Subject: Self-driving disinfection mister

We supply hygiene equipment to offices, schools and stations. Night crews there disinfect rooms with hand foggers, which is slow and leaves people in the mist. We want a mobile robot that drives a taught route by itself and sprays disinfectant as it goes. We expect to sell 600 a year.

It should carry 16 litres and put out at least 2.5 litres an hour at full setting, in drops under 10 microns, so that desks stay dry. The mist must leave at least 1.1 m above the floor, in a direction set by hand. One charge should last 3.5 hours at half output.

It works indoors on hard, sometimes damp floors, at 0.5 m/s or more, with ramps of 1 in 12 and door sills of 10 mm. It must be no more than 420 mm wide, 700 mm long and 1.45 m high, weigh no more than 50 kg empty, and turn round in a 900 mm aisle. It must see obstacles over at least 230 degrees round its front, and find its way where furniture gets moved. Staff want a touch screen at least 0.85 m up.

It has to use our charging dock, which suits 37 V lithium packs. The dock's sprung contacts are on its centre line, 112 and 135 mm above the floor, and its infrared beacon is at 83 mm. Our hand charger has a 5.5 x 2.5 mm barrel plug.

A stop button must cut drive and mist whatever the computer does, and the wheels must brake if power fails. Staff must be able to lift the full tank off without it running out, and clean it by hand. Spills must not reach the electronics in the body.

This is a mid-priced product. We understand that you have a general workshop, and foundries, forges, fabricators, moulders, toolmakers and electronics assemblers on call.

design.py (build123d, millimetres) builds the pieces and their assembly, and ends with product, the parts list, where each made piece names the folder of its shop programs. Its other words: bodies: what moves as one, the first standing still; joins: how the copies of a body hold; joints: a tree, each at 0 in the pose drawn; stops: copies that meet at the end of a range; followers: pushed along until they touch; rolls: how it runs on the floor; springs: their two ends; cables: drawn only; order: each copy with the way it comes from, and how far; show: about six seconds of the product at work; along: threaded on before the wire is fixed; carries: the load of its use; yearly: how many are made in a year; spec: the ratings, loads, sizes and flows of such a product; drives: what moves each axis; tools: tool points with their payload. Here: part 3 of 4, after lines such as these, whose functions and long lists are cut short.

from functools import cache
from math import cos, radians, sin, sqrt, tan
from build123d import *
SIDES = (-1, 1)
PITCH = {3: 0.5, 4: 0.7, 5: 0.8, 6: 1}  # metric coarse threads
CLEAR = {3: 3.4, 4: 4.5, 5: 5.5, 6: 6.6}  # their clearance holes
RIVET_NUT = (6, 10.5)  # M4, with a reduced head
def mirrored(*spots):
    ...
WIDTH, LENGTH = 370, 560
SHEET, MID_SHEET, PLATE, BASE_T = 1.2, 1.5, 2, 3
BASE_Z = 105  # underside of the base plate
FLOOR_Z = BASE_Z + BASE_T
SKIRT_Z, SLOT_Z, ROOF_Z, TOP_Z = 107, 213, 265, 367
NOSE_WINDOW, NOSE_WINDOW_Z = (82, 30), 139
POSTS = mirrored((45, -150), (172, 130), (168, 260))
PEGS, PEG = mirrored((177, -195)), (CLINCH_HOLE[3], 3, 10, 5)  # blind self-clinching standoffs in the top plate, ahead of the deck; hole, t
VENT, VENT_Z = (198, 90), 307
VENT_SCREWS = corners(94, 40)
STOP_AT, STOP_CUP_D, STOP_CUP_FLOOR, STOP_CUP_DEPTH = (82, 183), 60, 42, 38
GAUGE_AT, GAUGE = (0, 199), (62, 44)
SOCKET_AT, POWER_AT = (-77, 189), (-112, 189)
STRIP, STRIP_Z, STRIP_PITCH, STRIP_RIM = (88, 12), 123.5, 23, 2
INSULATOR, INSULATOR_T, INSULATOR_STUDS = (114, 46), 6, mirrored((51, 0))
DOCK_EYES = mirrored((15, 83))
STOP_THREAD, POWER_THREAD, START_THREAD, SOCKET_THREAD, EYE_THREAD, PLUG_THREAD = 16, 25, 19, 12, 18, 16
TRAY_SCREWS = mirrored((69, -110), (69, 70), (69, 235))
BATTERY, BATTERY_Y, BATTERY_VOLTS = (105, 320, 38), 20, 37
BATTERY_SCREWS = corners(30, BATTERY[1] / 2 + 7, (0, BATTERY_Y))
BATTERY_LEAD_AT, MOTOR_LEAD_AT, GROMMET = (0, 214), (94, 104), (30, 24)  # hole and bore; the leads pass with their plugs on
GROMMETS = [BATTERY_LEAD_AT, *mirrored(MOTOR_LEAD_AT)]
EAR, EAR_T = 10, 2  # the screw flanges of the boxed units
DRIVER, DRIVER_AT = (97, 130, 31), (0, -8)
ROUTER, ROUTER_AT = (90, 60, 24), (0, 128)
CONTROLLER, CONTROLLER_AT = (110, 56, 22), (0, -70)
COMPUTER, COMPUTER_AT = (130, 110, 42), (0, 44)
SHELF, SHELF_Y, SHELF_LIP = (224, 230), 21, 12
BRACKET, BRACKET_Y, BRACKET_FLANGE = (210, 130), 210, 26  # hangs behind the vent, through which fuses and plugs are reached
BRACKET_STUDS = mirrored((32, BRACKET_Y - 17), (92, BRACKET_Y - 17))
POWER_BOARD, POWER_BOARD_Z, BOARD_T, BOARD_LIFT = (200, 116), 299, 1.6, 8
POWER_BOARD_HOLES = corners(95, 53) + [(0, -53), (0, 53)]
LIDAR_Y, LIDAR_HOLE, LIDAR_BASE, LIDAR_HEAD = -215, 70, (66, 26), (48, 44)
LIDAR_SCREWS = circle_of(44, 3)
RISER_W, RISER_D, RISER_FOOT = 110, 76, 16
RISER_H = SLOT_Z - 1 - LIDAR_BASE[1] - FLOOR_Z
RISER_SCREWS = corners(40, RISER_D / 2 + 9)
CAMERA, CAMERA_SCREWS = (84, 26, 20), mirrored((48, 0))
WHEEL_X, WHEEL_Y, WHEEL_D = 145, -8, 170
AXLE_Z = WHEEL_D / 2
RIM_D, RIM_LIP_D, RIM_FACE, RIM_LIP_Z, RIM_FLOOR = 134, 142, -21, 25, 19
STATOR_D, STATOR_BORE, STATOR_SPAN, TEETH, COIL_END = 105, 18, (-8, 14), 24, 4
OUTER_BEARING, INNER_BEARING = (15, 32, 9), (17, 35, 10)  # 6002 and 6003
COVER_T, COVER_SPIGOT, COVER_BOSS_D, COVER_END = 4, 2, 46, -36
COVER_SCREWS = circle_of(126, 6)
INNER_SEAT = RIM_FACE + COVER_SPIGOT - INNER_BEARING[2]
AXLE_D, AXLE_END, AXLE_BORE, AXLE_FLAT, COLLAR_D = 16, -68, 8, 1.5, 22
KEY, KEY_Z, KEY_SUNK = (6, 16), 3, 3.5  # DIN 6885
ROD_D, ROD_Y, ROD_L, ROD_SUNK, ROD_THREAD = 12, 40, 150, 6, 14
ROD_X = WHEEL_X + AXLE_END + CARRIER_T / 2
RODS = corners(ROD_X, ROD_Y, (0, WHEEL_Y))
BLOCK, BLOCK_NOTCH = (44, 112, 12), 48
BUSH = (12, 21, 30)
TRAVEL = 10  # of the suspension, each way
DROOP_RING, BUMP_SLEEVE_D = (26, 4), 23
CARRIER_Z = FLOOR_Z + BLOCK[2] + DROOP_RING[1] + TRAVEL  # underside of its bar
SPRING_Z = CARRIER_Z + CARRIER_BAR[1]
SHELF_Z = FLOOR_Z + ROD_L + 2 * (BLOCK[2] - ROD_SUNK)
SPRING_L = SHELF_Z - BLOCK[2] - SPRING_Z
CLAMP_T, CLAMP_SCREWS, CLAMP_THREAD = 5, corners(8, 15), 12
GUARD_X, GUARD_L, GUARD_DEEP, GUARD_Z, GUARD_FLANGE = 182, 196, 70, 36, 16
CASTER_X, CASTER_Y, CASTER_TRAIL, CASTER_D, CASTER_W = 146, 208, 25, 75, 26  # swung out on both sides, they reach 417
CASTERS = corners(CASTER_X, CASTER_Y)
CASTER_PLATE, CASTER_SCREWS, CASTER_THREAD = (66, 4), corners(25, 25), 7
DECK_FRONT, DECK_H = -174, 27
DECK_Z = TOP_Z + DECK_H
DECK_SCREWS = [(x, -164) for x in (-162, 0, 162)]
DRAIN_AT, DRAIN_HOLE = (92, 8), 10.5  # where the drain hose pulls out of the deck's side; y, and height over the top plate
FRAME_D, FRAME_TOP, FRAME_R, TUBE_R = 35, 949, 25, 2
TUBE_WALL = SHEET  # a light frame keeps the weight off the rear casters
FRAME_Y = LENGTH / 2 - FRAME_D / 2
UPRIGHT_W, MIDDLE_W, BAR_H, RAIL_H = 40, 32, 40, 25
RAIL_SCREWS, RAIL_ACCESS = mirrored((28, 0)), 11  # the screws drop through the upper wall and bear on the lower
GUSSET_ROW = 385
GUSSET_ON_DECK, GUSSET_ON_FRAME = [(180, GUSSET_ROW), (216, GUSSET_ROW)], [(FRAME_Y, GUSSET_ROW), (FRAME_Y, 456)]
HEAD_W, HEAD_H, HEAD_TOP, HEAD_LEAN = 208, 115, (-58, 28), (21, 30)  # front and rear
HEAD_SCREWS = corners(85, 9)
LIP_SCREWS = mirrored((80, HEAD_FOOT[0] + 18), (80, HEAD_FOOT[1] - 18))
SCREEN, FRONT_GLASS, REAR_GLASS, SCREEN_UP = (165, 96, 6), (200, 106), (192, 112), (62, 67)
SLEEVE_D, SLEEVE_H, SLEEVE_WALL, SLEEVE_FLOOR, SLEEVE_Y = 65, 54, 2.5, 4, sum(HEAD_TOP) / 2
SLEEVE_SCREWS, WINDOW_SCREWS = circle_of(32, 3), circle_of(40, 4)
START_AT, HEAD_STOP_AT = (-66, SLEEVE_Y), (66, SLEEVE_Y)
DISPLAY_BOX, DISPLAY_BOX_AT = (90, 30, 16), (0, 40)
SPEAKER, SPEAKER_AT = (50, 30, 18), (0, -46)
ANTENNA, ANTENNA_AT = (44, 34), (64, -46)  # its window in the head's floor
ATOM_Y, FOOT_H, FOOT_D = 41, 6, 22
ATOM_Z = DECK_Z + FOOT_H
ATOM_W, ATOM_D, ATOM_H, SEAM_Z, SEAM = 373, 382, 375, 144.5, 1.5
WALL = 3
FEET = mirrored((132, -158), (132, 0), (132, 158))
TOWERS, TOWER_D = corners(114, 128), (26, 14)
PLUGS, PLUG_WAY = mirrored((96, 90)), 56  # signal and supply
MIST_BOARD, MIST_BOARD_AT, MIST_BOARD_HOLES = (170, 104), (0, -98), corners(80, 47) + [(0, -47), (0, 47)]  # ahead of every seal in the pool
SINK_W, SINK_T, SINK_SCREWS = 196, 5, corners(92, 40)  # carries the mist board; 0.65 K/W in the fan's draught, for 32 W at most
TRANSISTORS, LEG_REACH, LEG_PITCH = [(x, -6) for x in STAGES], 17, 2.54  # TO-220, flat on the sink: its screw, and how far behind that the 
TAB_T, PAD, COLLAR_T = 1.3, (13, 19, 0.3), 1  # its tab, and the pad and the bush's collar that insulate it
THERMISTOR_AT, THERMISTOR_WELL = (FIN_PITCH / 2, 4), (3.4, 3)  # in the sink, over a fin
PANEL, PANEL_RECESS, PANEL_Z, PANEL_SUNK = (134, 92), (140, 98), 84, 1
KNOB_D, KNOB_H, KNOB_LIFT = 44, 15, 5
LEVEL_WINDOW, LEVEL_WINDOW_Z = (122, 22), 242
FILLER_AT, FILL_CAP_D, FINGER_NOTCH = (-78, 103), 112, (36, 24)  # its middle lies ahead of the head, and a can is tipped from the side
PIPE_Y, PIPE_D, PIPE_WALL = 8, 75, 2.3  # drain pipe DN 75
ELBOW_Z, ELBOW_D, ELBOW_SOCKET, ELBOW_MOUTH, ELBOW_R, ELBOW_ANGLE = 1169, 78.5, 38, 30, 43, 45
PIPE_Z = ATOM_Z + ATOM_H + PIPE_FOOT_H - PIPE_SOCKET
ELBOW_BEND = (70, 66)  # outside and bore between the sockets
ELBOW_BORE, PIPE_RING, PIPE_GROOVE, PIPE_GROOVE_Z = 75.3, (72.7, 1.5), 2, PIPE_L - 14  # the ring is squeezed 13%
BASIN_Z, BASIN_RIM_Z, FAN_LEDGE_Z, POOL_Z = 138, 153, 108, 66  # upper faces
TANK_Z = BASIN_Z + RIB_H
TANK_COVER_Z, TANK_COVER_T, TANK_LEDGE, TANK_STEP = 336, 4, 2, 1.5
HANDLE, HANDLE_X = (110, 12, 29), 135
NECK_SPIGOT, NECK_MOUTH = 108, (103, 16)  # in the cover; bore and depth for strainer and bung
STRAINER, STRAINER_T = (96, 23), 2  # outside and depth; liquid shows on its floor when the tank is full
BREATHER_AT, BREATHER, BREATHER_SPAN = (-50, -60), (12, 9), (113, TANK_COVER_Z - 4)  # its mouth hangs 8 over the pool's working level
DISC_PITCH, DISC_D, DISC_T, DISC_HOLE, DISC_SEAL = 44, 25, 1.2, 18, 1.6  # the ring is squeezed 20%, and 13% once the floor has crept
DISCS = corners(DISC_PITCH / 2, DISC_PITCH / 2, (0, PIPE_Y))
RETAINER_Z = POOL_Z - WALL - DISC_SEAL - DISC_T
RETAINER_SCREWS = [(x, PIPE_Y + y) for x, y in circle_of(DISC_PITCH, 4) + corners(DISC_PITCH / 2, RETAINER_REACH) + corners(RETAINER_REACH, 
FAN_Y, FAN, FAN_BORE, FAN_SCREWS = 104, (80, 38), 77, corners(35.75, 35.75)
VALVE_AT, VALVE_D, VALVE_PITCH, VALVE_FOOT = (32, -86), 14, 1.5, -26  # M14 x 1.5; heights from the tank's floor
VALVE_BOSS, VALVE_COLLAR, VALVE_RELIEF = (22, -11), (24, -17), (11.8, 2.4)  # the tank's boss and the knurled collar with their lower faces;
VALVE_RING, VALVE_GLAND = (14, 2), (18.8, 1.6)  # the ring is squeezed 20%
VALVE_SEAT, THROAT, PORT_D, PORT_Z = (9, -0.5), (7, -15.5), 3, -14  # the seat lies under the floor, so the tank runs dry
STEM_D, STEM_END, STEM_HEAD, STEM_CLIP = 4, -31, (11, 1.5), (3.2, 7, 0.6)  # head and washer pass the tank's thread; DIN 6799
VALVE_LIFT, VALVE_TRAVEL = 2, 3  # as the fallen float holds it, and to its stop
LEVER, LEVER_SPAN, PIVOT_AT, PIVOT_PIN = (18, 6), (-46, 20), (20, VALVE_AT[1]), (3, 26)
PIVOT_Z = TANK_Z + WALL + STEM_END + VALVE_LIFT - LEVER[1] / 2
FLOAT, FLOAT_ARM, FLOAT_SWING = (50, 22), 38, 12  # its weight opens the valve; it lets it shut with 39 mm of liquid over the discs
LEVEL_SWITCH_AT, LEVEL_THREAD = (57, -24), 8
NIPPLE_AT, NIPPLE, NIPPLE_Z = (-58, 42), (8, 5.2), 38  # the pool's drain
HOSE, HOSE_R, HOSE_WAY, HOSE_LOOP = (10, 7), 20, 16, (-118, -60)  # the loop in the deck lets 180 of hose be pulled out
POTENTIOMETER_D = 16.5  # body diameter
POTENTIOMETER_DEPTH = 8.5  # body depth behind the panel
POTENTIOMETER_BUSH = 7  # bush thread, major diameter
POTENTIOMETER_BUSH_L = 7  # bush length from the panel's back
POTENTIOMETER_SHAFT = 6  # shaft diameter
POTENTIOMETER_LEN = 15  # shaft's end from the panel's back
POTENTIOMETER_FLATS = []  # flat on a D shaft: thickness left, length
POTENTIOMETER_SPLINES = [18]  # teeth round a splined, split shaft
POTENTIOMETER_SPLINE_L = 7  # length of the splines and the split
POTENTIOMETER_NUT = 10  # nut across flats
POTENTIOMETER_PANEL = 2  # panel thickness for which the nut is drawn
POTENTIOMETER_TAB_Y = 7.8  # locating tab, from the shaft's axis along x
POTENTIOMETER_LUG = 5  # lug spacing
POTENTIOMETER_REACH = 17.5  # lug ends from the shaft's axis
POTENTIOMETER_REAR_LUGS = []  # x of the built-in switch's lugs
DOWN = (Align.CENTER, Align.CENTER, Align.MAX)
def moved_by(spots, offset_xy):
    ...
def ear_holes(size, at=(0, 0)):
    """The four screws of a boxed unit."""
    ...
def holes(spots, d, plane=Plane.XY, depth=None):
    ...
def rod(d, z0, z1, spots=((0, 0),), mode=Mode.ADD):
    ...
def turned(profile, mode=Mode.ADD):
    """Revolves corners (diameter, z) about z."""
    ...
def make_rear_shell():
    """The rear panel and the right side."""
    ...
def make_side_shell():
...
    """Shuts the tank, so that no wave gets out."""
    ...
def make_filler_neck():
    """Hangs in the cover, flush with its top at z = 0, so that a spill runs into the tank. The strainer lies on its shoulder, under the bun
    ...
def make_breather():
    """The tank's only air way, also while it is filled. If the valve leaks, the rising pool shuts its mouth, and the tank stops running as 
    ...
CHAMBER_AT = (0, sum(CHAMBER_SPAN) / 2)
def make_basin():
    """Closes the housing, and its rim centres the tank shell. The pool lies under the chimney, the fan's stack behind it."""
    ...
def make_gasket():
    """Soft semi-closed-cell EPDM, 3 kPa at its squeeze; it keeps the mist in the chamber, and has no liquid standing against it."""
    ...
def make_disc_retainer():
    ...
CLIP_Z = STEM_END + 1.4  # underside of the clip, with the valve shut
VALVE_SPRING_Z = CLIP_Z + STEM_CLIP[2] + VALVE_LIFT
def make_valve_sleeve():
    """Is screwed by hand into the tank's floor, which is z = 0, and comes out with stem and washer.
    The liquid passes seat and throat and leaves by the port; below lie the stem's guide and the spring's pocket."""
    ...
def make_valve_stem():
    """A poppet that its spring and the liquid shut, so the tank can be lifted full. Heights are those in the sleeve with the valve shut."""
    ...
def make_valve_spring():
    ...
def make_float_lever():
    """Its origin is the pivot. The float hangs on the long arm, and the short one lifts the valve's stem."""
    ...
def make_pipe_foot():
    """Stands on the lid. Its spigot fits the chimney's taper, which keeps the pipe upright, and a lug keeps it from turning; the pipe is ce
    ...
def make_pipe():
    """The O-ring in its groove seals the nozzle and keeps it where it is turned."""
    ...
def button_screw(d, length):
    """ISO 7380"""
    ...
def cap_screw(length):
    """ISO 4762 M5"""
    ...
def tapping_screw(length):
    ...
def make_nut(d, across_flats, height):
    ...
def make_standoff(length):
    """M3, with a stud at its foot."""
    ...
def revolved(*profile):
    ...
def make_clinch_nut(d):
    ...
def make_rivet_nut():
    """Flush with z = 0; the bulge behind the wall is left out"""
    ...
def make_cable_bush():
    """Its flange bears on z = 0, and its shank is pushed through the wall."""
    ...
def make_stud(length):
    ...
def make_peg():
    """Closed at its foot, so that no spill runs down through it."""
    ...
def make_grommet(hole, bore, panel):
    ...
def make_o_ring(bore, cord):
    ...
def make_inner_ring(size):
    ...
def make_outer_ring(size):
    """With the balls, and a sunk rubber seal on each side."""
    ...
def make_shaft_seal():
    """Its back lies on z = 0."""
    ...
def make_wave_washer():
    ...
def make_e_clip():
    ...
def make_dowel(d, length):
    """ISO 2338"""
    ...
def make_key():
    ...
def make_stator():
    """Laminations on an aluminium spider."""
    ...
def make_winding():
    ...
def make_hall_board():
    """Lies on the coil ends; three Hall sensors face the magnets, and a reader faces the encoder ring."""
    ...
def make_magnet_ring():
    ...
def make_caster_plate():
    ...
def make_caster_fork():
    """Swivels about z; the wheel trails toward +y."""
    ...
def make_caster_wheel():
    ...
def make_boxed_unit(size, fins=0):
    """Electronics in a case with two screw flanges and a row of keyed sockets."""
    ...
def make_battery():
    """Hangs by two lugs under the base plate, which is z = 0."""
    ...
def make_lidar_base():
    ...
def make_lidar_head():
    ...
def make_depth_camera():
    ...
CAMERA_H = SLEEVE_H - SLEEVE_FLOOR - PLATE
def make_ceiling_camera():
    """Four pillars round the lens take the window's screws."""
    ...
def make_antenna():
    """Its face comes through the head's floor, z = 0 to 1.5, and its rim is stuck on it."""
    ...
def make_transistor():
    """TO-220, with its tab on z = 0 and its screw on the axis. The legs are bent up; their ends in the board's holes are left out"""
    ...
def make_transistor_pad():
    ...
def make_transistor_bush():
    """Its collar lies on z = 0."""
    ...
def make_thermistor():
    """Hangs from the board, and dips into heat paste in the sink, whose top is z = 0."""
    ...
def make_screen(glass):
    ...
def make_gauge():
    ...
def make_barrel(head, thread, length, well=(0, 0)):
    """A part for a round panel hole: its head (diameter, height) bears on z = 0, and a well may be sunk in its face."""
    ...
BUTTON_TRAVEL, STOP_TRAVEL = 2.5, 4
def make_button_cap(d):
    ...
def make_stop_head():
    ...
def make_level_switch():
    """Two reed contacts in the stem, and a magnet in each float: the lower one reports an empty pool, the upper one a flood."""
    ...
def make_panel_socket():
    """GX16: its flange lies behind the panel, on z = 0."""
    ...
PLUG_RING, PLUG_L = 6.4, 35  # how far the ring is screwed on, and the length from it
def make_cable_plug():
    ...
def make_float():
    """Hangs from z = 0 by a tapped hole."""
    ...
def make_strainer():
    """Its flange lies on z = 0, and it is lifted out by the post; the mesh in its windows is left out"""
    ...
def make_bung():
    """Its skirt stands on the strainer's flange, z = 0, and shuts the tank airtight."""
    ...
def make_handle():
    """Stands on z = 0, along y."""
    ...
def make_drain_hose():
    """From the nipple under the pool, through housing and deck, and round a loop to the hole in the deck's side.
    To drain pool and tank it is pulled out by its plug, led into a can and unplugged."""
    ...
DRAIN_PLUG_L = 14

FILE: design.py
def make_drain_plug():
    """Its barbs swell the hose in the deck's hole, and its collar, on z = 0, keeps the hose from slipping back."""
    shank, barb, half = HOSE[1] + 0.3, HOSE[1] + 1, DRAIN_PLUG_L / 2
    return revolved((0, -DRAIN_PLUG_L), (HOSE[1] - 1, -DRAIN_PLUG_L), (barb, 3 - DRAIN_PLUG_L), (shank, 3 - DRAIN_PLUG_L), (shank, -half), (barb, 2 - half), (shank, 2 - half), (shank, 0),
                    (DRAIN_HOLE + 2, 0), (DRAIN_HOLE + 2, 1), (shank, 1), (shank, 2.5), (HOSE[0] + 1, 2.8), (HOSE[0], 4), (0, 4))


def make_potentiometer_body():
    with BuildPart() as body:
        with Locations((0, 0, -POTENTIOMETER_DEPTH / 2)):
            Cylinder(POTENTIOMETER_D / 2, POTENTIOMETER_DEPTH)
        fillet(body.edges().sort_by(Axis.Z)[0], 0.8)
        with Locations((0, -POTENTIOMETER_REACH / 2 + 2.5, -2.6)):  # the track's board, with the lugs riveted on
            Box(3 * POTENTIOMETER_LUG - 1, POTENTIOMETER_REACH - 5, 1.4)
        with Locations(*[(x, -POTENTIOMETER_REACH / 2, -3.55) for x in (-POTENTIOMETER_LUG, 0, POTENTIOMETER_LUG)]):
            Box(2.2, POTENTIOMETER_REACH, 0.5)
        with Locations(*[(x, 1 - POTENTIOMETER_REACH, -3.55) for x in (-POTENTIOMETER_LUG, 0, POTENTIOMETER_LUG)]):
            Cylinder(0.6, 1, mode=Mode.SUBTRACT)
        for x in POTENTIOMETER_REAR_LUGS:  # lugs of the built-in switch
            with Locations((x, 0, -POTENTIOMETER_DEPTH - 2.5)):
                Box(2.2, 0.5, 5)
        with Locations((0, 0, POTENTIOMETER_BUSH_L / 2)):
            Cylinder(POTENTIOMETER_BUSH / 2, POTENTIOMETER_BUSH_L)
        chamfer(body.edges().sort_by(Axis.Z)[-1], 0.3)
        with Locations((POTENTIOMETER_TAB_Y, 0, 0.5)):
            Box(0.9, 2.4, 2)  # bent from the front plate
        with Locations((0, 0, -1.5)):
            Cylinder(POTENTIOMETER_SHAFT / 2 + 0.06, POTENTIOMETER_BUSH_L + 2, align=(Align.CENTER, Align.CENTER, Align.MIN), mode=Mode.SUBTRACT)
    return body.part


def make_potentiometer_shaft():
    with BuildPart() as shaft:
        with Locations((0, 0, POTENTIOMETER_LEN / 2 - 0.7)):
            Cylinder(POTENTIOMETER_SHAFT / 2, POTENTIOMETER_LEN + 1.4)
        chamfer(shaft.edges().sort_by(Axis.Z)[-1], 0.5)
        for thick, length in POTENTIOMETER_FLATS:
            with Locations((0, thick - POTENTIOMETER_SHAFT / 2 + 5, POTENTIOMETER_LEN - length / 2)):
                Box(10, 10, length, mode=Mode.SUBTRACT)
        for teeth in POTENTIOMETER_SPLINES:
            with Locations((0, 0, POTENTIOMETER_LEN - POTENTIOMETER_SPLINE_L / 2)):
                Box(1, 10, POTENTIOMETER_SPLINE_L, mode=Mode.SUBTRACT)  # the split lets the knob spring on
                with PolarLocations(POTENTIOMETER_SHAFT / 2, teeth, start_angle=180 / teeth):
                    Box(0.5, 0.4, POTENTIOMETER_SPLINE_L, mode=Mode.SUBTRACT)
    return shaft.part


def make_potentiometer_nut():
    with BuildPart() as nut:
        with BuildSketch(Plane.XY.offset(POTENTIOMETER_PANEL)):
            Circle(POTENTIOMETER_NUT / 2 + 0.8)  # washer
        extrude(amount=0.5)
        with BuildSketch(Plane.XY.offset(POTENTIOMETER_PANEL + 0.5)):
            RegularPolygon(POTENTIOMETER_NUT / 2, 6, major_radius=False)
        extrude(amount=2)
        with Locations((0, 0, POTENTIOMETER_PANEL)):
            Cylinder(POTENTIOMETER_BUSH / 2 + 0.03, 10, mode=Mode.SUBTRACT)
    return nut.part


FAN_HUB = 36


def make_fan_frame():
    """Its outlet, with the struts, lies on z = 0, and it blows toward +z."""
    with BuildPart() as frame:
        with BuildSketch():
            RectangleRounded(FAN[0], FAN[0], 4)
            Circle(FAN_BORE / 2, mode=Mode.SUBTRACT)
        extrude(amount=-FAN[1])
        rod(FAN_HUB, -3, 0)
        with PolarLocations(FAN_BORE / 4 + 1, 4, 45):
            Box(FAN_BORE / 2, 2.5, 3, align=DOWN)
        holes(FAN_SCREWS, 4.3)
    return frame.part


def make_fan_rotor():
    with BuildPart() as rotor:
        rod(FAN_HUB, 2 - FAN[1], -3.1)
        with PolarLocations(26, 7), Locations(Location((0, 0, -FAN[1] / 2 - 1), (60, 0, 0))):
            Box(21, 26, 1.2)
    return rotor.part


def make_elbow():
    """Drain pipe elbow DN 75 with two sockets; it points toward -y."""
    grip, (bend, bore), neck = ELBOW_BORE, ELBOW_BEND, 5
    pivot = Axis((0, -ELBOW_R, ELBOW_SOCKET), (1, 0, 0))
    with BuildPart() as elbow:
        turned([(grip + 1, 0), (ELBOW_D, 0), (ELBOW_D, ELBOW_SOCKET + 2), (bore - 0.2, ELBOW_SOCKET + 2), (bore - 0.2, ELBOW_SOCKET), (grip, ELBOW_SOCKET), (grip, 0.5)])
        with BuildSketch(Plane.XY.offset(ELBOW_SOCKET)):
            Circle(bend / 2)
            Circle(bore / 2, mode=Mode.SUBTRACT)
        revolve(axis=pivot, revolution_arc=ELBOW_ANGLE)
        mouth = revolved((bore, 0), (bend, 0), (bend, neck), (ELBOW_D, neck), (ELBOW_D, neck + ELBOW_MOUTH), (PIPE_D, neck + ELBOW_MOUTH), (PIPE_D - 1, 3 * neck), (bore, neck))
        add((Pos(0, 0, ELBOW_SOCKET) * mouth).rotate(pivot, ELBOW_ANGLE))
    return elbow.part


# Where things sit

def facing(point, z_dir, x_dir=(1, 0, 0)):
    return Location(Plane(point, x_dir=x_dir, z_dir=z_dir))


def upright_at(spots, z, frame=Location()):
    return [frame * Pos(x, y, z) for x, y in spots]


def hanging_at(spots, z, frame=Location()):
    return [frame * Pos(x, y, z) * Rot(180, 0, 0) for x, y in spots]


def on_rear(spot, out=0):
    """On the rear panel, looking out."""
    return facing((spot[0], LENGTH / 2 + out, spot[1]), (0, 1, 0))


def behind_rear(spot, deep=SHEET):
    return facing((spot[0], LENGTH / 2 - deep, spot[1]), (0, -1, 0))


def on_sides(spots, out, way=1):
    """On both sides of the body at (y, z), so far outside it, looking out (1) or in (-1)."""
    return [facing((side * (WIDTH / 2 + out), y, z), (side * way, 0, 0), (0, 1, 0)) for side in SIDES for y, z in spots]


def point(place, x=0, y=0, z=0):
    return [round(v, 3) for v in (place * Pos(x, y, z)).position]


HUBS = [facing((side * WHEEL_X, WHEEL_Y, AXLE_Z), (side, 0, 0), (0, 0, 1)) for side in SIDES]  # right, left
MODULES = [Location((side * ROD_X, WHEEL_Y, 0), (0, 0, 90 - 90 * side)) for side in SIDES]
SWIVELS = [Location((x, y, 0), (0, 0, 180 * (y > 0))) for x, y in CASTERS]
SHELF_PLACE = Pos(0, SHELF_Y, SHELF_Z)
POWER_BOARD_PLACE = facing((0, BRACKET_Y + BOARD_LIFT, POWER_BOARD_Z), (0, 1, 0), (-1, 0, 0))
BRACKET_BACK = facing((0, BRACKET_Y - PLATE, POWER_BOARD_Z), (0, -1, 0))
RISER = Pos(0, LIDAR_Y, FLOOR_Z)
NOSE_CAMERA = facing((0, LIDAR_Y - RISER_D / 2, NOSE_WINDOW_Z), (0, -1, 0))
STOP = on_rear(STOP_AT, -SHEET - STOP_CUP_DEPTH)
HEAD = Pos(0, FRAME_Y, FRAME_TOP)
START = HEAD * Pos(*START_AT, HEAD_H)
HEAD_STOP = HEAD * Pos(*HEAD_STOP_AT, HEAD_H)
ATOM = Pos(0, ATOM_Y, ATOM_Z)
SINK = ATOM * Pos(*MIST_BOARD_AT, SINK_Z)
MIST_BOARD_PLACE = SINK * Pos(0, 0, BOARD_LIFT)
POT = ATOM * Location(front_plane(PANEL_Z, WALL))
FAN_PLACE = ATOM * Pos(0, FAN_Y, FAN_LEDGE_Z - WALL)
VALVE = ATOM * Pos(*VALVE_AT, TANK_Z + WALL)
PIVOT = ATOM * Pos(*PIVOT_AT, PIVOT_Z)
TANK_ROOF = ATOM * Pos(0, 0, TANK_COVER_Z + TANK_COVER_T)
NECK = TANK_ROOF * Pos(*FILLER_AT)
DRAIN = facing((-WIDTH / 2, DRAIN_AT[0], TOP_Z + DRAIN_AT[1]), (-1, 0, 0), (0, 1, 0))
ELBOW = Pos(0, ATOM_Y + PIPE_Y, ELBOW_Z)
FLIP = Rot(180, 0, 0)


if __name__ == "__main__":
    m3x6, m4x8, m4x12 = button_screw(3, 6), button_screw(4, 8), button_screw(4, 12)
    clinch_m3, clinch_m4 = make_clinch_nut(3), make_clinch_nut(4)

    def each(places, piece, shift=Location()):
        return [place * shift * piece for place in places]

    assembly = Compound(children=[
        Pos(0, 0, BASE_Z) * make_base_plate(),  # Base plate-1
        *each(upright_at(GROMMETS, BASE_Z), make_grommet(*GROMMET, BASE_T)),  # Grommet
        *each(upright_at(HUNG_FIXINGS, FLOOR_Z) + hanging_at(RISER_FIXINGS, BASE_Z), clinch_m4),  # Base nut
        *each(upright_at(POSTS, FLOOR_Z), make_post()),  # Post
        *each(hanging_at(POSTS, BASE_Z) + upright_at(POSTS, TOP_Z), button_screw(6, 16)),  # Post screw
        *each(upright_at(CASTERS, BASE_Z), make_caster_plate()),  # Caster plate
        *each(SWIVELS, make_caster_fork()),  # Caster fork
        *each(SWIVELS, make_caster_wheel(), Location((0, CASTER_TRAIL, CASTER_D / 2), (0, 90, 0))),  # Caster wheel
        *each(upright_at(CASTER_FIXINGS, FLOOR_Z), button_screw(6, 10)),  # Caster screw

        *each([module * Pos(0, 0, FLOOR_Z) for module in MODULES] + [module * Pos(0, 0, SHELF_Z) * FLIP for module in MODULES], make_guide_block()),  # Guide block
        *each(upright_at(RODS, FLOOR_Z + BLOCK[2] - ROD_SUNK), make_guide_rod()),  # Guide rod
        *each(hanging_at(RODS, BASE_Z) + upright_at(RODS, SHELF_Z + PLATE), button_screw(6, 20)),  # Rod screw
        *each(upright_at(RODS, FLOOR_Z + BLOCK[2]), tube(DROOP_RING[0], ROD_D - 0.2, DROOP_RING[1])),  # Droop ring
        *each(upright_at(RODS, SPRING_Z + TRAVEL), tube(BUMP_SLEEVE_D, ROD_D - 0.2, SPRING_L - TRAVEL)),  # Bump sleeve
        *each(upright_at(RODS, SPRING_Z), make_spring()),  # Spring
        *each(MODULES, make_carrier(), Pos(0, 0, AXLE_Z)),  # Carrier
        *each(upright_at(RODS, CARRIER_Z) + upright_at(RODS, SPRING_Z - BUSH[2]), tube(BUSH[1] - 0.03, BUSH[0] + 0.04, BUSH[2])),  # Bush
        *each(MODULES, make_clamp_plate(), Pos(0, 0, AXLE_Z - AXLE_D / 2 + AXLE_FLAT)),  # Clamp plate
        *each([place for module in MODULES for place in hanging_at(CLAMP_SCREWS, AXLE_Z - AXLE_D / 2 + AXLE_FLAT - CLAMP_T, module)], cap_screw(16)),  # Clamp screw
        *each(MODULES, make_wheel_guard(), Pos(GUARD_X - ROD_X, 0, BASE_Z)),  # Wheel guard
        *each(hanging_at(GUARD_FIXINGS, BASE_Z - SHEET), m4x8),  # Guard screw

        *each(HUBS, make_axle()),  # Axle
        *each(HUBS, make_key(), Pos(STATOR_BORE / 2 - KEY_SUNK, 0, KEY_Z)),  # Stator key
        *each(HUBS, make_stator()),  # Stator
        *each(HUBS, make_winding()),  # Stator winding
        *each(HUBS, make_hall_board()),  # Hall board
        *each(HUBS, tube(AXLE_BORE + 0.8, 4.5, 12), Pos(0, 0, AXLE_END)),  # Lead seal
        *each(HUBS, make_wave_washer(), Pos(0, 0, AXLE_SHOULDER)),  # Wave washer
        *each(HUBS, make_inner_ring(OUTER_BEARING), Pos(0, 0, RIM_FLOOR)),  # Rim bearing inner ring
        *each(HUBS, make_outer_ring(OUTER_BEARING), Pos(0, 0, RIM_FLOOR)),  # Rim bearing outer ring
        *each(HUBS, make_inner_ring(INNER_BEARING), Pos(0, 0, INNER_SEAT)),  # Cover bearing inner ring
        *each(HUBS, make_outer_ring(INNER_BEARING), Pos(0, 0, INNER_SEAT)),  # Cover bearing outer ring
        *each(HUBS, make_rim()),  # Rim
        *each(HUBS, make_magnet_ring()),  # Magnet ring
        *each(HUBS, make_tyre()),  # Tyre
        *each(HUBS, make_motor_cover()),  # Motor cover
        *each(HUBS, make_shaft_seal(), Pos(0, 0, COVER_END)),  # Shaft seal
        *each(HUBS, tube(56, 44, 2), Pos(0, 0, COVER_FACE)),  # Encoder ring
        *each([place for hub in HUBS for place in hanging_at(COVER_SCREWS, RIM_FACE - COVER_T, hub)], m4x12),  # Cover screw

        Pos(0, BATTERY_Y, BASE_Z) * make_battery(),  # Battery-1
        *each(hanging_at(BATTERY_SCREWS, BASE_Z - 3), m4x8),  # Battery screw
        Pos(0, 0, BASE_Z) * make_battery_tray(),  # Battery tray-1
        *each(hanging_at(TRAY_SCREWS, BASE_Z - SHEET), m4x8),  # Tray screw
        Pos(*DRIVER_AT, FLOOR_Z) * make_boxed_unit(DRIVER, fins=11),  # Motor driver-1
        Pos(*ROUTER_AT, FLOOR_Z) * make_boxed_unit(ROUTER),  # Router-1
        *each(upright_at(BASE_THREADS, FLOOR_Z + EAR_T), m3x6),  # Driver screw
        SHELF_PLACE * make_shelf(),  # Shelf-1
        *each(hanging_at(SHELF_FIXINGS, 0, SHELF_PLACE), clinch_m3),  # Shelf nut
        SHELF_PLACE * Pos(*CONTROLLER_AT, PLATE) * make_boxed_unit(CONTROLLER),  # Motion controller-1
        *each(upright_at(ear_holes(CONTROLLER, CONTROLLER_AT), PLATE + EAR_T, SHELF_PLACE), m3x6),  # Controller screw
        SHELF_PLACE * Pos(*COMPUTER_AT, PLATE) * make_boxed_unit(COMPUTER, fins=15),  # Computer-1
        *each(upright_at(ear_holes(COMPUTER, COMPUTER_AT), PLATE + EAR_T, SHELF_PLACE), m3x6),  # Computer screw
        RISER * make_lidar_riser(),  # Lidar riser-1
        *each(upright_at(RISER_SCREWS, PLATE, RISER), m4x8),  # Riser screw
        RISER * Pos(0, 0, RISER_H) * make_lidar_base(),  # Lidar base-1
        RISER * Pos(0, 0, RISER_H + LIDAR_BASE[1]) * make_lidar_head(),  # Lidar head-1
        *each(hanging_at(LIDAR_SCREWS, RISER_H - PLATE, RISER), m3x6),  # Lidar screw
        NOSE_CAMERA * make_depth_camera(),  # Depth camera-1
        *each(upright_at(CAMERA_SCREWS, EAR_T, NOSE_CAMERA), m3x6),  # Camera screw
        *each(hanging_at(CAMERA_SCREWS, -PLATE, NOSE_CAMERA), clinch_m3),  # Camera nut

        Pos(0, 0, SKIRT_Z) * make_rear_shell(),  # Rear shell-1
        Pos(0, 0, SKIRT_Z) * make_lower_nose(),  # Lower nose-1
        Pos(0, 0, SKIRT_Z) * make_side_shell(),  # Side shell-1
        Pos(0, 0, SLOT_Z) * make_slot_wall(),  # Slot wall-1
        Pos(0, 0, SLOT_Z - SHEET) * make_slot_floor(),  # Slot floor-1
        Pos(0, 0, ROOF_Z) * make_slot_roof(),  # Slot roof-1
        Pos(0, 0, TOP_Z - PLATE) * make_top_plate(),  # Top plate-1
        *each(upright_at(WELLS, TOP_Z - PLATE), make_plug_well()),  # Plug well
        *each(upright_at(PEGS, TOP_Z - PLATE), make_peg()),  # Peg
        *each(hanging_at(BRACKET_STUDS, TOP_Z), make_stud(8)),  # Bracket stud
        Pos(0, BRACKET_Y, TOP_Z - PLATE) * make_board_bracket(),  # Board bracket-1
        *each(hanging_at(BRACKET_STUDS, TOP_Z - 2 * PLATE), make_nut(3, 5.5, 2.4)),  # Bracket nut
        *each(upright_at(POWER_BOARD_HOLES, 0, BRACKET_BACK), clinch_m3),  # Board nut
        *each(upright_at(POWER_BOARD_HOLES, -BOARD_LIFT, POWER_BOARD_PLACE), make_standoff(BOARD_LIFT)),  # Board pillar
        POWER_BOARD_PLACE * make_power_board(),  # Power board-1
        *each(upright_at(POWER_BOARD_HOLES, BOARD_T, POWER_BOARD_PLACE), m3x6),  # Board screw
        STOP * make_stop_cup(),  # Stop cup-1
        facing((0, SHEET - LENGTH / 2, NOSE_WINDOW_Z), (0, 1, 0)) * make_nose_window(),  # Nose window-1
        *each([behind_rear(spot) for spot in moved_by(VENT_SCREWS, (0, VENT_Z))], clinch_m3),  # Vent nut
        behind_rear((0, VENT_Z), -SHEET) * make_vent_cover(),  # Vent cover-1
        *each([on_rear(spot, SHEET) for spot in moved_by(VENT_SCREWS, (0, VENT_Z))], m3x6),  # Vent screw
        *each([STOP, HEAD_STOP], make_barrel((20, 5), STOP_THREAD, 34, (12, 4 + STOP_TRAVEL))),  # Stop button body
        *each([STOP, HEAD_STOP], make_stop_head()),  # Stop button head
        *each([STOP * Pos(0, 0, -SHEET), HEAD_STOP * Pos(0, 0, -MID_SHEET)], make_nut(STOP_THREAD, 19, 4), FLIP),  # Stop button nut
        on_rear(POWER_AT) * make_barrel((29, 2.2), POWER_THREAD, 30, (20, 4.2 + BUTTON_TRAVEL)),  # Power button body-1
        on_rear(POWER_AT) * make_button_cap(20),  # Power button cap-1
        behind_rear(POWER_AT) * make_nut(POWER_THREAD, 28, 3),  # Power button nut-1
        on_rear(SOCKET_AT) * make_barrel((14, 2), SOCKET_THREAD, 16, (6.3, 10)),  # Charging socket-1
        behind_rear(SOCKET_AT) * make_nut(SOCKET_THREAD, 14, 4),  # Charging socket nut-1
        on_rear(GAUGE_AT) * make_gauge(),  # Battery gauge-1
        *each([on_rear(spot) for spot in DOCK_EYES], make_barrel((21, 2), EYE_THREAD, 18, (14, 5))),  # Docking receiver
        *each([behind_rear(spot) for spot in DOCK_EYES], make_nut(EYE_THREAD, 22, 4)),  # Docking receiver nut
        on_rear((0, STRIP_Z), -SHEET) * make_strip_insulator(),  # Strip insulator-1
        *each([on_rear(spot, ISLAND_H - SHEET) for spot in moved_by(STRIP_PLACES, (0, STRIP_Z))], make_charging_strip()),  # Charging strip
        *each([behind_rear(spot, SHEET - ISLAND_H - PLATE) for spot in moved_by(STRIP_FIXINGS, (0, STRIP_Z))], make_stud(16)),  # Strip stud
        *each([behind_rear(spot, 0) for spot in moved_by(INSULATOR_STUDS, (0, STRIP_Z))], make_stud(12)),  # Panel stud
        *each([behind_rear(spot, SHEET + INSULATOR_T) for spot in moved_by(STRIP_FIXINGS + INSULATOR_STUDS, (0, STRIP_Z))], make_nut(3, 5.5, 2.4)),  # Stud nut

        *each(upright_at(DECK_SCREWS, TOP_Z), make_standoff(DECK_H - PLATE)),  # Deck pillar
        Pos(0, 0, TOP_Z) * make_deck(),  # Deck-1
        *each(hanging_at(DECK_SCREWS, TOP_Z - PLATE), clinch_m3),  # Pillar nut
        *each(on_sides(GUSSET_ON_DECK, -PLATE, -1), clinch_m4),  # Deck nut
        *each(upright_at(DECK_SCREWS, DECK_Z), m3x6),  # Deck screw
        *each([Location((side * (WIDTH - UPRIGHT_W) / 2, FRAME_Y, TOP_Z), (0, 0, 90 - 90 * side)) for side in SIDES], make_upright()),  # Upright
        *each([Location((side * WIDTH / 2, FRAME_Y, FRAME_TOP), (0, 0, 90 - 90 * side)) for side in SIDES], make_corner_cap()),  # Corner cap
        Pos(0, FRAME_Y, TOP_Z + RAIL_H) * make_middle_post(),  # Middle post-1
        Pos(0, FRAME_Y, FRAME_TOP - BAR_H / 2) * make_top_bar(),  # Top bar-1
        Pos(0, FRAME_Y, TOP_Z + RAIL_H / 2) * make_bottom_rail(),  # Bottom rail-1
        *each(upright_at(moved_by(RAIL_SCREWS, (0, FRAME_Y)), TOP_Z + TUBE_WALL), button_screw(5, 8)),  # Rail screw
        *each(hanging_at(moved_by(RAIL_SCREWS, (0, FRAME_Y)), TOP_Z - PLATE), make_clinch_nut(5)),  # Rail nut

        *each([facing((0, LIDAR_Y + RISER_D / 2, NOSE_WINDOW_Z), (0, 1, 0)), *hanging_at([(0, FRAME_Y)], TOP_Z - PLATE), HEAD * Pos(0, 0, MID_SHEET)], make_cable_bush()),  # Cable bush
        *each([facing((x, FRAME_Y, GUSSET_ROW), (1, 0, 0), (0, 1, 0)) for x in (-WIDTH / 2 - PLATE, WIDTH / 2)], make_gusset()),  # Gusset
        *each(on_sides(GUSSET_ON_DECK, PLATE), m4x8),  # Gusset screw
        *each(on_sides(GUSSET_ON_FRAME, PLATE), m4x12),  # Frame screw
        *each(on_sides(GUSSET_ON_FRAME, 0) + upright_at(HEAD_SCREWS, 0, HEAD), make_rivet_nut()),  # Rivet nut

        HEAD * make_head_base(),  # Head base-1
        *each(upright_at(HEAD_SCREWS, MID_SHEET, HEAD), m4x12),  # Head screw
        HEAD * Pos(*DISPLAY_BOX_AT, MID_SHEET) * make_boxed_unit(DISPLAY_BOX),  # Display computer-1
        HEAD * Pos(*SPEAKER_AT, MID_SHEET) * make_boxed_unit(SPEAKER),  # Speaker-1
        HEAD * Pos(*ANTENNA_AT) * make_antenna(),  # Antenna-1
        *each(upright_at(HEAD_STUDS, 0, HEAD), make_stud(8)),  # Head stud
        *each(upright_at(HEAD_STUDS, MID_SHEET + EAR_T, HEAD), make_nut(3, 5.5, 2.4)),  # Head nut
        HEAD * make_head_shell(),  # Head shell-1
        *each(hanging_at(LIP_SCREWS, 0, HEAD), m3x6),  # Lip screw
        *each(upright_at(LIP_SCREWS, 2 * MID_SHEET, HEAD), clinch_m3),  # Lip nut
        HEAD * Location(screen_plane(0)) * make_screen(FRONT_GLASS),  # Face screen-1
        HEAD * Location(screen_plane(1)) * make_screen(REAR_GLASS),  # Touch screen-1
        HEAD * Pos(0, SLEEVE_Y, HEAD_H) * make_camera_sleeve(),  # Camera sleeve-1
        HEAD * Pos(0, SLEEVE_Y, HEAD_H + SLEEVE_FLOOR) * make_ceiling_camera(),  # Ceiling camera-1
        HEAD * Pos(0, SLEEVE_Y, HEAD_H + SLEEVE_H - PLATE) * make_camera_window(),  # Camera window-1
        *each(upright_at(moved_by(WINDOW_SCREWS, (0, SLEEVE_Y)), HEAD_H + SLEEVE_H, HEAD), m3x6),  # Window screw
        *each(hanging_at(moved_by(SLEEVE_SCREWS, (0, SLEEVE_Y)), HEAD_H - MID_SHEET, HEAD), button_screw(3, 10)),  # Sleeve screw
        START * make_barrel((22, 2.2), START_THREAD, 30, (15, 4.2 + BUTTON_TRAVEL)),  # Start button body-1
        START * make_button_cap(15),  # Start button cap-1
        START * Pos(0, 0, -MID_SHEET) * FLIP * make_nut(START_THREAD, 22, 3),  # Start button nut-1

        *each(upright_at(FEET, -FOOT_H, ATOM), tube(FOOT_D, CLEAR[4], FOOT_H)),  # Atomizer foot
        ATOM * make_housing(),  # Housing-1
        *each(hanging_at(FEET, -FOOT_H - PLATE, ATOM), tapping_screw(16)),  # Foot screw
        ATOM * Pos(*PLUGS[0], WALL) * make_panel_socket(),  # Signal socket-1
        ATOM * Pos(*PLUGS[0]) * FLIP * make_nut(PLUG_THREAD, 18, 2),  # Signal socket nut-1
        ATOM * Pos(*PLUGS[0], -2.1) * FLIP * make_cable_plug(),  # Signal plug-1
        ATOM * Pos(*PLUGS[1], WALL) * make_panel_socket(),  # Atomizer socket-1
        ATOM * Pos(*PLUGS[1]) * FLIP * make_nut(PLUG_THREAD, 18, 2),  # Atomizer socket nut-1
        ATOM * Pos(*PLUGS[1], -2.1) * FLIP * make_cable_plug(),  # Atomizer plug-1
        SINK * make_heat_sink(),  # Heat sink-1
        *each(upright_at(SINK_SCREWS, 0, SINK), tapping_screw(13)),  # Sink screw
        *each(upright_at(TRANSISTORS, 0, SINK), make_transistor_pad()),  # Transistor pad
        *each(upright_at(TRANSISTORS, PAD[2], SINK), make_transistor()),  # Transistor
        *each(upright_at(TRANSISTORS, PAD[2] + TAB_T, SINK), make_transistor_bush()),  # Transistor bush
        *each(upright_at(TRANSISTORS, PAD[2] + TAB_T + COLLAR_T, SINK), button_screw(3, 8)),  # Transistor screw
        SINK * Pos(*THERMISTOR_AT) * make_thermistor(),  # Thermistor-1
        *each(upright_at(MIST_BOARD_HOLES, 0, SINK), make_standoff(BOARD_LIFT)),  # Mist board pillar
        MIST_BOARD_PLACE * make_mist_board(),  # Mist board-1
        *each(upright_at(MIST_BOARD_HOLES, BOARD_T, MIST_BOARD_PLACE), m3x6),  # Mist board screw
        POT * Pos(0, 0, WALL - PANEL_SUNK) * make_knob_panel(),  # Knob panel-1
        POT * make_potentiometer_body(),  # Potentiometer-1
        POT * make_potentiometer_shaft(),  # Potentiometer shaft-1
        POT * Pos(0, 0, WALL - PANEL_SUNK + PLATE - POTENTIOMETER_PANEL) * make_potentiometer_nut(),  # Potentiometer nut-1
        POT * Pos(0, 0, KNOB_LIFT) * make_knob(),  # Knob-1
        ATOM * make_basin(),  # Basin-1
        *each(upright_at(TOWERS, BASIN_Z, ATOM), tapping_screw(13)),  # Basin screw
        *each(upright_at(DISCS, POOL_Z - WALL - DISC_SEAL / 2, ATOM), make_o_ring(20, 2)),  # Disc seal
        *each(upright_at(DISCS, RETAINER_Z, ATOM), revolved((0, 0), (DISC_D, 0), (DISC_D, DISC_T), (0, DISC_T))),  # Piezo disc
        ATOM * Pos(0, PIPE_Y, RETAINER_Z) * make_disc_retainer(),  # Disc retainer-1
        *each(hanging_at(RETAINER_SCREWS, RETAINER_Z - PLATE, ATOM), tapping_screw(9.5)),  # Retainer screw
        FAN_PLACE * make_fan_frame(),  # Fan frame-1
        FAN_PLACE * make_fan_rotor(),  # Fan rotor-1
        *each(hanging_at(FAN_SCREWS, -FAN[1], FAN_PLACE), tapping_screw(45)),  # Fan screw
        ATOM * Pos(*LEVEL_SWITCH_AT, POOL_Z) * make_level_switch(),  # Level switch-1
        ATOM * Pos(*LEVEL_SWITCH_AT, POOL_Z - WALL) * FLIP * make_nut(LEVEL_THREAD, 12, 4),  # Level switch nut-1
        ATOM * Pos(*CHAMBER_AT, BASIN_Z) * make_gasket(),  # Gasket-1
        ATOM * make_drain_hose(),  # Drain hose-1
        ATOM * Pos(*NIPPLE_AT, NIPPLE_Z + 6) * tube(HOSE[0] + 2, HOSE[0] - 0.2, 2.5),  # Hose tie-1
        DRAIN * make_drain_plug(),  # Drain plug-1
        PIVOT * make_float_lever(),  # Float lever-1
        PIVOT * Location((0, PIVOT_PIN[1] / 2, 0), (90, 0, 0)) * make_dowel(*PIVOT_PIN),  # Pivot pin-1
        PIVOT * Pos(-FLOAT_ARM, 0, -LEVER[1] / 2) * make_float(),  # Float-1
        PIVOT * Pos(-FLOAT_ARM, 0, LEVER[1] / 2) * m4x12,  # Float screw-1
        ATOM * make_tank(),  # Tank-1
        ATOM * Pos(*BREATHER_AT, BREATHER_SPAN[0]) * make_breather(),  # Breather-1
        VALVE * make_valve_sleeve(),  # Valve sleeve-1
        VALVE * Pos(0, 0, VALVE_BOSS[1] + VALVE_GLAND[1] / 2) * make_o_ring(*VALVE_RING),  # Valve ring-1
        VALVE * Pos(0, 0, VALVE_LIFT) * make_valve_stem(),  # Valve stem-1
        VALVE * Pos(0, 0, VALVE_SEAT[1] + VALVE_LIFT) * tube(STEM_HEAD[0], STEM_D - 0.2, STEM_HEAD[1]),  # Valve washer-1
        VALVE * Pos(0, 0, VALVE_SPRING_Z) * make_valve_spring(),  # Valve spring-1
        VALVE * Pos(0, 0, CLIP_Z + VALVE_LIFT) * make_e_clip(),  # Valve clip-1
        ATOM * Pos(0, 0, TANK_COVER_Z) * make_tank_cover(),  # Tank cover-1
        *each(upright_at(mirrored((HANDLE_X, 0)), 0, TANK_ROOF), make_handle()),  # Tank handle
        NECK * make_filler_neck(),  # Filler neck-1
        NECK * Pos(0, 0, -NECK_MOUTH[1]) * make_strainer(),  # Strainer-1
        NECK * Pos(0, 0, STRAINER_T - NECK_MOUTH[1]) * make_bung(),  # Bung-1
        ATOM * make_tank_shell(),  # Tank shell-1
        ATOM * Location(front_plane(LEVEL_WINDOW_Z)) * make_level_window(),  # Level window-1
        ATOM * make_lid(),  # Lid-1
        ATOM * Pos(*FILLER_AT, ATOM_H - WALL / 2) * make_fill_cap(),  # Fill cap-1
        ATOM * Pos(0, PIPE_Y, ATOM_H) * make_pipe_foot(),  # Pipe foot-1
        Pos(0, ATOM_Y + PIPE_Y, PIPE_Z) * make_pipe(),  # Pipe-1
        Pos(0, ATOM_Y + PIPE_Y, PIPE_Z + PIPE_GROOVE_Z) * make_o_ring(*PIPE_RING),  # Nozzle ring-1
        ELBOW * make_elbow(),  # Nozzle-1
    ])


# The product

WHITE, BLACK, SMOKED = "#f1f1f3 paint", "black paint", "#141416 plastic"
WHITE_PLASTIC, DARK_PLASTIC = "#f4f4f6 plastic", "#26262a plastic"
DC01, S235, AL6061, AL5052 = "steel DC01", "mild steel S235", "aluminium 6061-T6", "aluminium 5052-H32"
MADE = {
    "Base plate": (S235, BLACK), "Post": (AL6061, "aluminium"), "Battery tray": (DC01, BLACK), "Wheel guard": (DC01, BLACK),
    "Shelf": (AL5052, "aluminium"), "Board bracket": (AL5052, "aluminium"), "Lidar riser": (DC01, "zinc steel"), "Power board": ("FR4", "green plastic"),
    "Guide block": (AL6061, "aluminium"), "Guide rod": ("hardened shaft steel", "steel"), "Spring": ("spring steel", "zinc steel"),
    "Carrier": (AL6061, "aluminium"), "Clamp plate": (S235, "zinc steel"),
    "Axle": ("steel C45", "blackened steel"), "Rim": (AL6061, BLACK), "Motor cover": (AL6061, BLACK), "Tyre": ("rubber", "black rubber"),
    "Rear shell": (DC01, WHITE), "Lower nose": (DC01, WHITE), "Side shell": (DC01, WHITE), "Slot wall": (DC01, WHITE), "Slot floor": (DC01, WHITE),
    "Slot roof": (DC01, WHITE), "Top plate": (DC01, WHITE), "Plug well": (S235, WHITE), "Stop cup": (DC01, WHITE), "Vent cover": (DC01, WHITE), "Nose window": ("acrylic", SMOKED),
    "Strip insulator": ("acetal (POM)", "black plastic"), "Charging strip": ("brass C260", "brass"),
    "Deck": (DC01, WHITE), "Upright": (S235, WHITE), "Corner cap": (DC01, WHITE), "Middle post": (S235, WHITE), "Top bar": (S235, WHITE),
    "Bottom rail": (S235, WHITE), "Gusset": (DC01, WHITE),
    "Head base": (DC01, WHITE), "Head shell": (DC01, WHITE), "Camera sleeve": (AL6061, WHITE), "Camera window": ("acrylic", SMOKED),
    "Housing": ("ABS", WHITE_PLASTIC), "Mist board": ("FR4", "green plastic"), "Knob panel": ("acrylic", SMOKED), "Knob": ("ABS", WHITE_PLASTIC),
    "Basin": ("PP", "grey plastic"), "Disc retainer": ("stainless steel 304", "stainless steel"), "Gasket": ("foam", "grey rubber"),
    "Tank": ("PP", SMOKED),  # translucent, so that the level shows in the window
    "Tank cover": ("PP", SMOKED), "Float lever": ("PP", "white plastic"),
    "Valve sleeve": ("PP", "white plastic"), "Valve stem": ("stainless steel 316", "stainless steel"), "Valve spring": ("stainless steel 304", "stainless steel"),
    "Tank shell": ("ABS", WHITE_PLASTIC), "Level window": ("acrylic", SMOKED), "Lid": ("ABS", DARK_PLASTIC), "Fill cap": ("ABS", DARK_PLASTIC),
    "Pipe foot": ("ABS", WHITE_PLASTIC), "Pipe": ("PVC", WHITE_PLASTIC),
    "Heat sink": ("aluminium 6063-T6", "black anodised aluminium"), "Filler neck": ("PP", "grey plastic"), "Breather": ("PP", "grey plastic"),
}
# Screws in hub motors, suspension, casters and posts are set with medium thread locker.
STANDARD = {
    "ISO7380 M3x6": ["Driver screw", "Board screw", "Mist board screw", "Controller screw", "Computer screw", "Lidar screw", "Camera screw", "Vent screw", "Deck screw", "Lip screw", "Window screw"],
    "ISO7380 M3x8": ["Transistor screw"], "ISO7380 M3x10": ["Sleeve screw"], "ISO7380 M4x8": ["Guard screw", "Battery screw", "Tray screw", "Riser screw", "Gusset screw"],
    "ISO7380 M4x12": ["Cover screw", "Frame screw", "Head screw", "Float screw"], "ISO7380 M5x8": ["Rail screw"], "ISO4762 M5x16": ["Clamp screw"],
    "ISO7380 M6x10": ["Caster screw"], "ISO7380 M6x16": ["Post screw"], "ISO7380 M6x20": ["Rod screw"],
    "TAPPING 3.5x9.5": ["Retainer screw"], "TAPPING 3.5x13": ["Basin screw", "Sink screw"], "TAPPING 3.5x16": ["Foot screw"], "TAPPING 3.5x45": ["Fan screw"],
    "CLINCH M3": ["Vent nut", "Shelf nut", "Board nut", "Camera nut", "Pillar nut", "Lip nut"], "CLINCH M4": ["Base nut", "Deck nut"], "CLINCH M5": ["Rail nut"],
    "STUD M3x8": ["Head stud", "Bracket stud"], "STUD M3x12": ["Panel stud"], "STUD M3x16": ["Strip stud"], "ISO4032 M3": ["Stud nut", "Head nut", "Bracket nut"],
    "ISO2338 3x26": ["Pivot pin"], "DIN6799 3.2": ["Valve clip"],
    "ORING 14x2": ["Valve ring"], "ORING 20x2": ["Disc seal"], "ORING 72x1.5": ["Nozzle ring"],  # EPDM, for the disinfectant
    "BEARING 6002": ["Rim bearing inner ring", "Rim bearing outer ring"], "BEARING 6003": ["Cover bearing inner ring", "Cover bearing outer ring"],  # 2RS
}
FINISHES = {"Strip stud": "brass", "Panel stud": WHITE, "Head stud": WHITE, "Bracket stud": WHITE, "Window screw": "blackened steel",
            "Pivot pin": "stainless steel", "Valve clip": "stainless steel",
            **{f"{name} screw": "stainless steel" for name in ("Gusset", "Frame", "Deck", "Vent", "Foot", "Basin", "Retainer", "Fan", "Float")}}


def thread(male, d, z0, z1, spots=((0, 0),), pitch=None):
    return [{"male": male, "d": d, "pitch": pitch or PITCH.get(d, 1), "from": [x, y, z0], "to": [x, y, z1]} for x, y in spots]


def unit(name, parts):
    """The pieces of one bought unit: {piece: (material, finish, grams, threads)}."""
    return {piece: {"bought": name, **dict(zip(("material", "finish", "grams", "threads"), data))} for piece, data in parts.items()}


def connector(name, rating):
    return unit(f"keyed circular connector GX16, socket with plug, {rating}", {
        f"{name} socket": ("zinc", "nickel", 9, thread(True, PLUG_THREAD, 0, -11.5)), f"{name} socket nut": ("brass", "nickel", 1.3, thread(False, PLUG_THREAD, 0, 2)),
        f"{name} plug": ("zinc", "nickel", 15, thread(False, PLUG_THREAD, 0, PLUG_RING))})


BOUGHT = {
    **unit("wound hub motor stator 105 x 22, 24 teeth, 36 V 150 W, with Hall sensors and encoder reader",
           {"Stator": ("electrical steel", "steel", 700), "Stator winding": ("copper", "copper", 300), "Hall board": ("FR4", "green plastic", 22)}),
    **unit("hub motor magnet ring 118 x 24, 20 poles of N35H, on steel", {"Magnet ring": ("steel", "nickel", 370)}),
    **unit("magnetic encoder ring 56 x 44 x 2, 1024 lines", {"Encoder ring": ("bonded ferrite", "black plastic", 7)}),
    **unit("parallel key DIN 6885 A 6 x 6 x 16", {"Stator key": ("steel C45", "steel", 4)}),
    "Wave washer": {"bought": "wave spring washer 15 x 22 x 0.25, for 15 mm shaft, 35 N", "material": "spring steel", "finish": "bright steel", "grams": 0.39, "flexible": True},
    **unit("rotary shaft seal 17 x 28 x 5, type A, nbr", {"Shaft seal": ("rubber NBR", "black rubber", 4)}),
    **unit("rubber cable seal for an 8 mm bore, 4.5 x 12", {"Lead seal": ("rubber", "black rubber", 0.6)}),
    **unit("linear ball bush 12 x 21 x 30, standard, 410 N", {"Bush": ("bearing steel", "ground steel", 32)}),
    **unit("rubber washer 12 x 26 x 4", {"Droop ring": ("rubber", "black rubber", 2)}),
    **unit("rubber buffer sleeve 12 x 23 x 44", {"Bump sleeve": ("rubber", "black rubber", 15)}),
    **unit("rubber grommet for a 30 mm hole, 30 x 24, 3 mm panel", {"Grommet": ("rubber", "black rubber", 2.4)}),
    **unit("blind rivet nut M4 x 10.5, reduced head, for 0.5 to 3 mm", {"Rivet nut": ("steel", "zinc steel", 1.1, thread(False, 4, 6 - RIVET_NUT[1], -RIVET_NUT[1]))}),
    **unit("push-in nylon cable bush 22 x 19 x 6", {"Cable bush": ("PA6", "black plastic", 1)}),
    **unit("hooded swivel castor, top plate 66 x 66, 75 x 26 polyurethane, 50 kg",
           {"Caster plate": ("steel", BLACK, 170, thread(False, 6, 0, -CASTER_THREAD, CASTER_SCREWS)), "Caster fork": ("PA6-GF30", "black plastic", 110), "Caster wheel": ("polyurethane", "black plastic", 120)}),
    **unit("hexagon standoff M3 x 8, male-female, 5.5 across flats, brass",
           dict.fromkeys(("Board pillar", "Mist board pillar"), ("brass", "brass", 1.8, thread(True, 3, 0, -6) + thread(False, 3, BOARD_LIFT, BOARD_LIFT - 6)))),
    **unit("hexagon standoff M3 x 25, male-female, 5.5 across flats, brass",
           {"Deck pillar": ("brass", "brass", 5.5, thread(True, 3, 0, -6) + thread(False, 3, DECK_H - PLATE, DECK_H - PLATE - 6))}),
    **unit("blind self-clinching standoff M3 x 10, steel", {"Peg": ("steel", WHITE, 0.8, thread(False, PEG[1], PEG[2], PEG[2] - PEG[3]))}),
    **unit("lithium-ion battery pack 37 V 14 Ah, 40 cells 18650 of 3.5 Ah, with protection board, fuse, thermistor and XT60 socket", {"Battery": ("lithium cells in ABS", "blue plastic", 2500)}),
    **unit("two-channel hub servo driver 24 to 48 V, 15 A a channel, CAN", {"Motor driver": ("aluminium", "black paint", 400)}),
    **unit("wireless router 12 V 3 W, with an antenna socket", {"Router": ("ABS", "white plastic", 110)}),
    **unit("self-adhesive flush patch antenna 2.4 and 5 GHz, with 1.5 m of coaxial lead", {"Antenna": ("ABS", WHITE_PLASTIC, 25)}),
    **unit("motion controller with inertial sensor, 5 V 1 W", {"Motion controller": ("aluminium", "aluminium", 120)}),
    **unit("fanless navigation computer 12 V 10 W", {"Computer": ("aluminium", "dark grey paint", 600)}),
    **unit("display computer with amplifier, 12 V 3 W", {"Display computer": ("aluminium", "aluminium", 60)}),
    **unit("boxed loudspeaker 50 x 30, 8 ohm 3 W", {"Speaker": ("ABS", "black plastic", 30)}),
    **unit("scanning lidar 20 m with brushless motor, 5 V 2 W",
           {"Lidar base": ("PC", "black plastic", 120, thread(False, 3, 0, 6, LIDAR_SCREWS)), "Lidar head": ("PC", "black plastic", 60)}),
    **unit("USB depth camera 5 V 2 W", {"Depth camera": ("aluminium", "black paint", 70)}),
    **unit("USB infrared ceiling camera 5 V 1 W", {"Ceiling camera": ("aluminium", "black paint", 55, thread(False, 3, 0, 7, SLEEVE_SCREWS) + thread(False, 3, CAMERA_H, CAMERA_H - 7, WINDOW_SCREWS))}),
    **unit("7 inch LCD with cover glass 200 x 106, 5 V 2 W", {"Face screen": ("glass", "#c4f4f6 plastic", 170)}),
    **unit("7 inch touch LCD with cover glass 192 x 112, 5 V 2 W", {"Touch screen": ("glass", SMOKED, 175)}),
    **unit("snap-in battery gauge 62 x 44, 8 to 60 V", {"Battery gauge": ("ABS", SMOKED, 25)}),
    **unit("mushroom emergency stop 16 mm with fixed contacts, 30 mm conical head, 2 NC", {
        "Stop button body": ("PA6", "black plastic", 10, thread(True, STOP_THREAD, 0, -10)), "Stop button head": ("PA6", "red plastic", 6),
        "Stop button nut": ("PA6", "grey plastic", 1.5, thread(False, STOP_THREAD, 0, 4))}),
    **unit("panel push button 25 mm, latching, 5 A", {
        "Power button body": ("PA6", WHITE_PLASTIC, 22, thread(True, POWER_THREAD, 0, -16)), "Power button cap": ("PA6", WHITE_PLASTIC, 2),
        "Power button nut": ("brass", "nickel", 5, thread(False, POWER_THREAD, 0, 3))}),
    **unit("panel push button 19 mm, momentary, green, 5 A", {
        "Start button body": ("aluminium", "black paint", 14, thread(True, START_THREAD, 0, -16)), "Start button cap": ("PC", "#4f9a3c plastic", 1),
        "Start button nut": ("brass", "nickel", 4, thread(False, START_THREAD, 0, 3))}),
    **unit("DC barrel socket 5.5 x 2.5, M12, 48 V 5 A", {
        "Charging socket": ("brass", "nickel", 9, thread(True, SOCKET_THREAD, 0, -14)), "Charging socket nut": ("brass", "nickel", 2, thread(False, SOCKET_THREAD, 0, 4))}),
    **unit("infrared docking receiver M18, 5 V", {
        "Docking receiver": ("PBT", "light grey plastic", 8, thread(True, EYE_THREAD, 0, -16)), "Docking receiver nut": ("PBT", "black plastic", 1, thread(False, EYE_THREAD, 0, 4))}),
    **connector("Atomizer", "2 pins, 7 A"), **connector("Signal", "5 pins, 5 A"),  # neither plug fits the other's socket
    **unit("rotary potentiometer 16 mm, 10k linear, splined shaft 15, M7", {
        "Potentiometer": ("steel", "zinc steel", 6.5, thread(True, POTENTIOMETER_BUSH, 1, POTENTIOMETER_BUSH_L, pitch=0.75)), "Potentiometer shaft": ("aluminium", "aluminium", 1.6),
        "Potentiometer nut": ("brass", "nickel", 0.8, thread(False, POTENTIOMETER_BUSH, POTENTIOMETER_PANEL, POTENTIOMETER_PANEL + 2.5, pitch=0.75))}),
    **unit("two-float level switch M8 x 60 with sealing washer, reed, 0.5 A", {
        "Level switch": ("PP", "white plastic", 10, thread(True, LEVEL_THREAD, 0, -12)), "Level switch nut": ("PP", "white plastic", 0.4, thread(False, LEVEL_THREAD, 0, 4))}),
    **unit("axial fan with brushless motor, 80 x 80 x 38, 12 V 6 W, 120 m3/h, IP68, with speed signal", {"Fan frame": ("PBT-GF30", "black plastic", 105), "Fan rotor": ("PBT-GF30", "dark grey plastic", 70)}),
    **unit("ultrasonic piezo disc 25 mm, 1.7 MHz, 36 V 25 W", {"Piezo disc": ("ceramic", "nickel", 4.5)}),
    **unit("NPN transistor BU406, TO-220, 200 V 7 A, loses 8 W", {"Transistor": ("copper", "black plastic", 2)}),
    **unit("thermal pad for TO-220, 13 x 19 x 0.3, insulating", {"Transistor pad": ("silicone", "grey rubber", 0.15)}),
    **unit("insulating bush for TO-220, M3", {"Transistor bush": ("PPS-GF40", "black plastic", 0.05)}),
    **unit("NTC thermistor 10k, epoxy bead", {"Thermistor": ("ceramic", "black plastic", 0.1)}),
    **unit("foamed polypropylene float 50 x 22, M4", {"Float": ("PP", "white plastic", 24, thread(False, 4, 0, -8))}),
    **unit("silicone washer 4 x 11 x 1.5, 40 Shore", {"Valve washer": ("silicone", "white rubber", 0.15)}),
    "Drain hose": {"bought": "silicone hose 7 x 10, 385 long", "material": "silicone", "finish": "black rubber", "grams": 18, "tube": HOSE[0]},
    **unit("barbed polypropylene end plug for 7 mm hose", {"Drain plug": ("PP", "black plastic", 0.8)}),
    **unit("nylon cable tie 2.5 x 100", {"Hose tie": ("PA6", "white plastic", 0.2)}),
    **unit("weld-on polypropylene bow handle 110 x 29", {"Tank handle": ("PP", "black plastic", 14)}),
    **unit("lift-out polypropylene filler strainer 96 x 23, 0.3 mm mesh", {"Strainer": ("PP", "white plastic", 20)}),
    **unit("silicone bung 103 with a grip", {"Bung": ("silicone", "black rubber", 65)}),
    **unit("hard rubber spacer foot 22 x 6", {"Atomizer foot": ("rubber", "black rubber", 2.6)}),
    **unit("drain pipe elbow DN 75, 45 degrees, two sockets", {"Nozzle": ("PVC", WHITE_PLASTIC, 85)}),
}


def copies(piece, *numbers):
    return [f"{piece}-{n}" for n in numbers]


def first(piece, last, start=1):
    return copies(piece, *range(start, last + 1))


def all_of(n, *pieces):
    return [f"{piece}-{n}" for piece in pieces]


def joined(how, host, guests):
    return [[guest, host, how] for guest in guests]


def put(names, way=None, travel=0):
    return {"put": [names] if isinstance(names, str) else names, **({"from": list(way), "travel": travel} if way else {})}


def group(name, *steps):
    return {"group": name, "steps": list(steps)}


ABOVE, BELOW, AHEAD, BEHIND = (0, 0, 1), (0, 0, -1), (0, -1, 0), (0, 1, 0)
HANDS = list(zip((1, 2), SIDES, ("right", "left")))


def bushes(n):
    return copies("Bush", 2 * n - 1, 2 * n), copies("Bush", 2 * n + 3, 2 * n + 4)


def cover_screws(n):
    return first("Cover screw", 6 * n, 6 * n - 5)
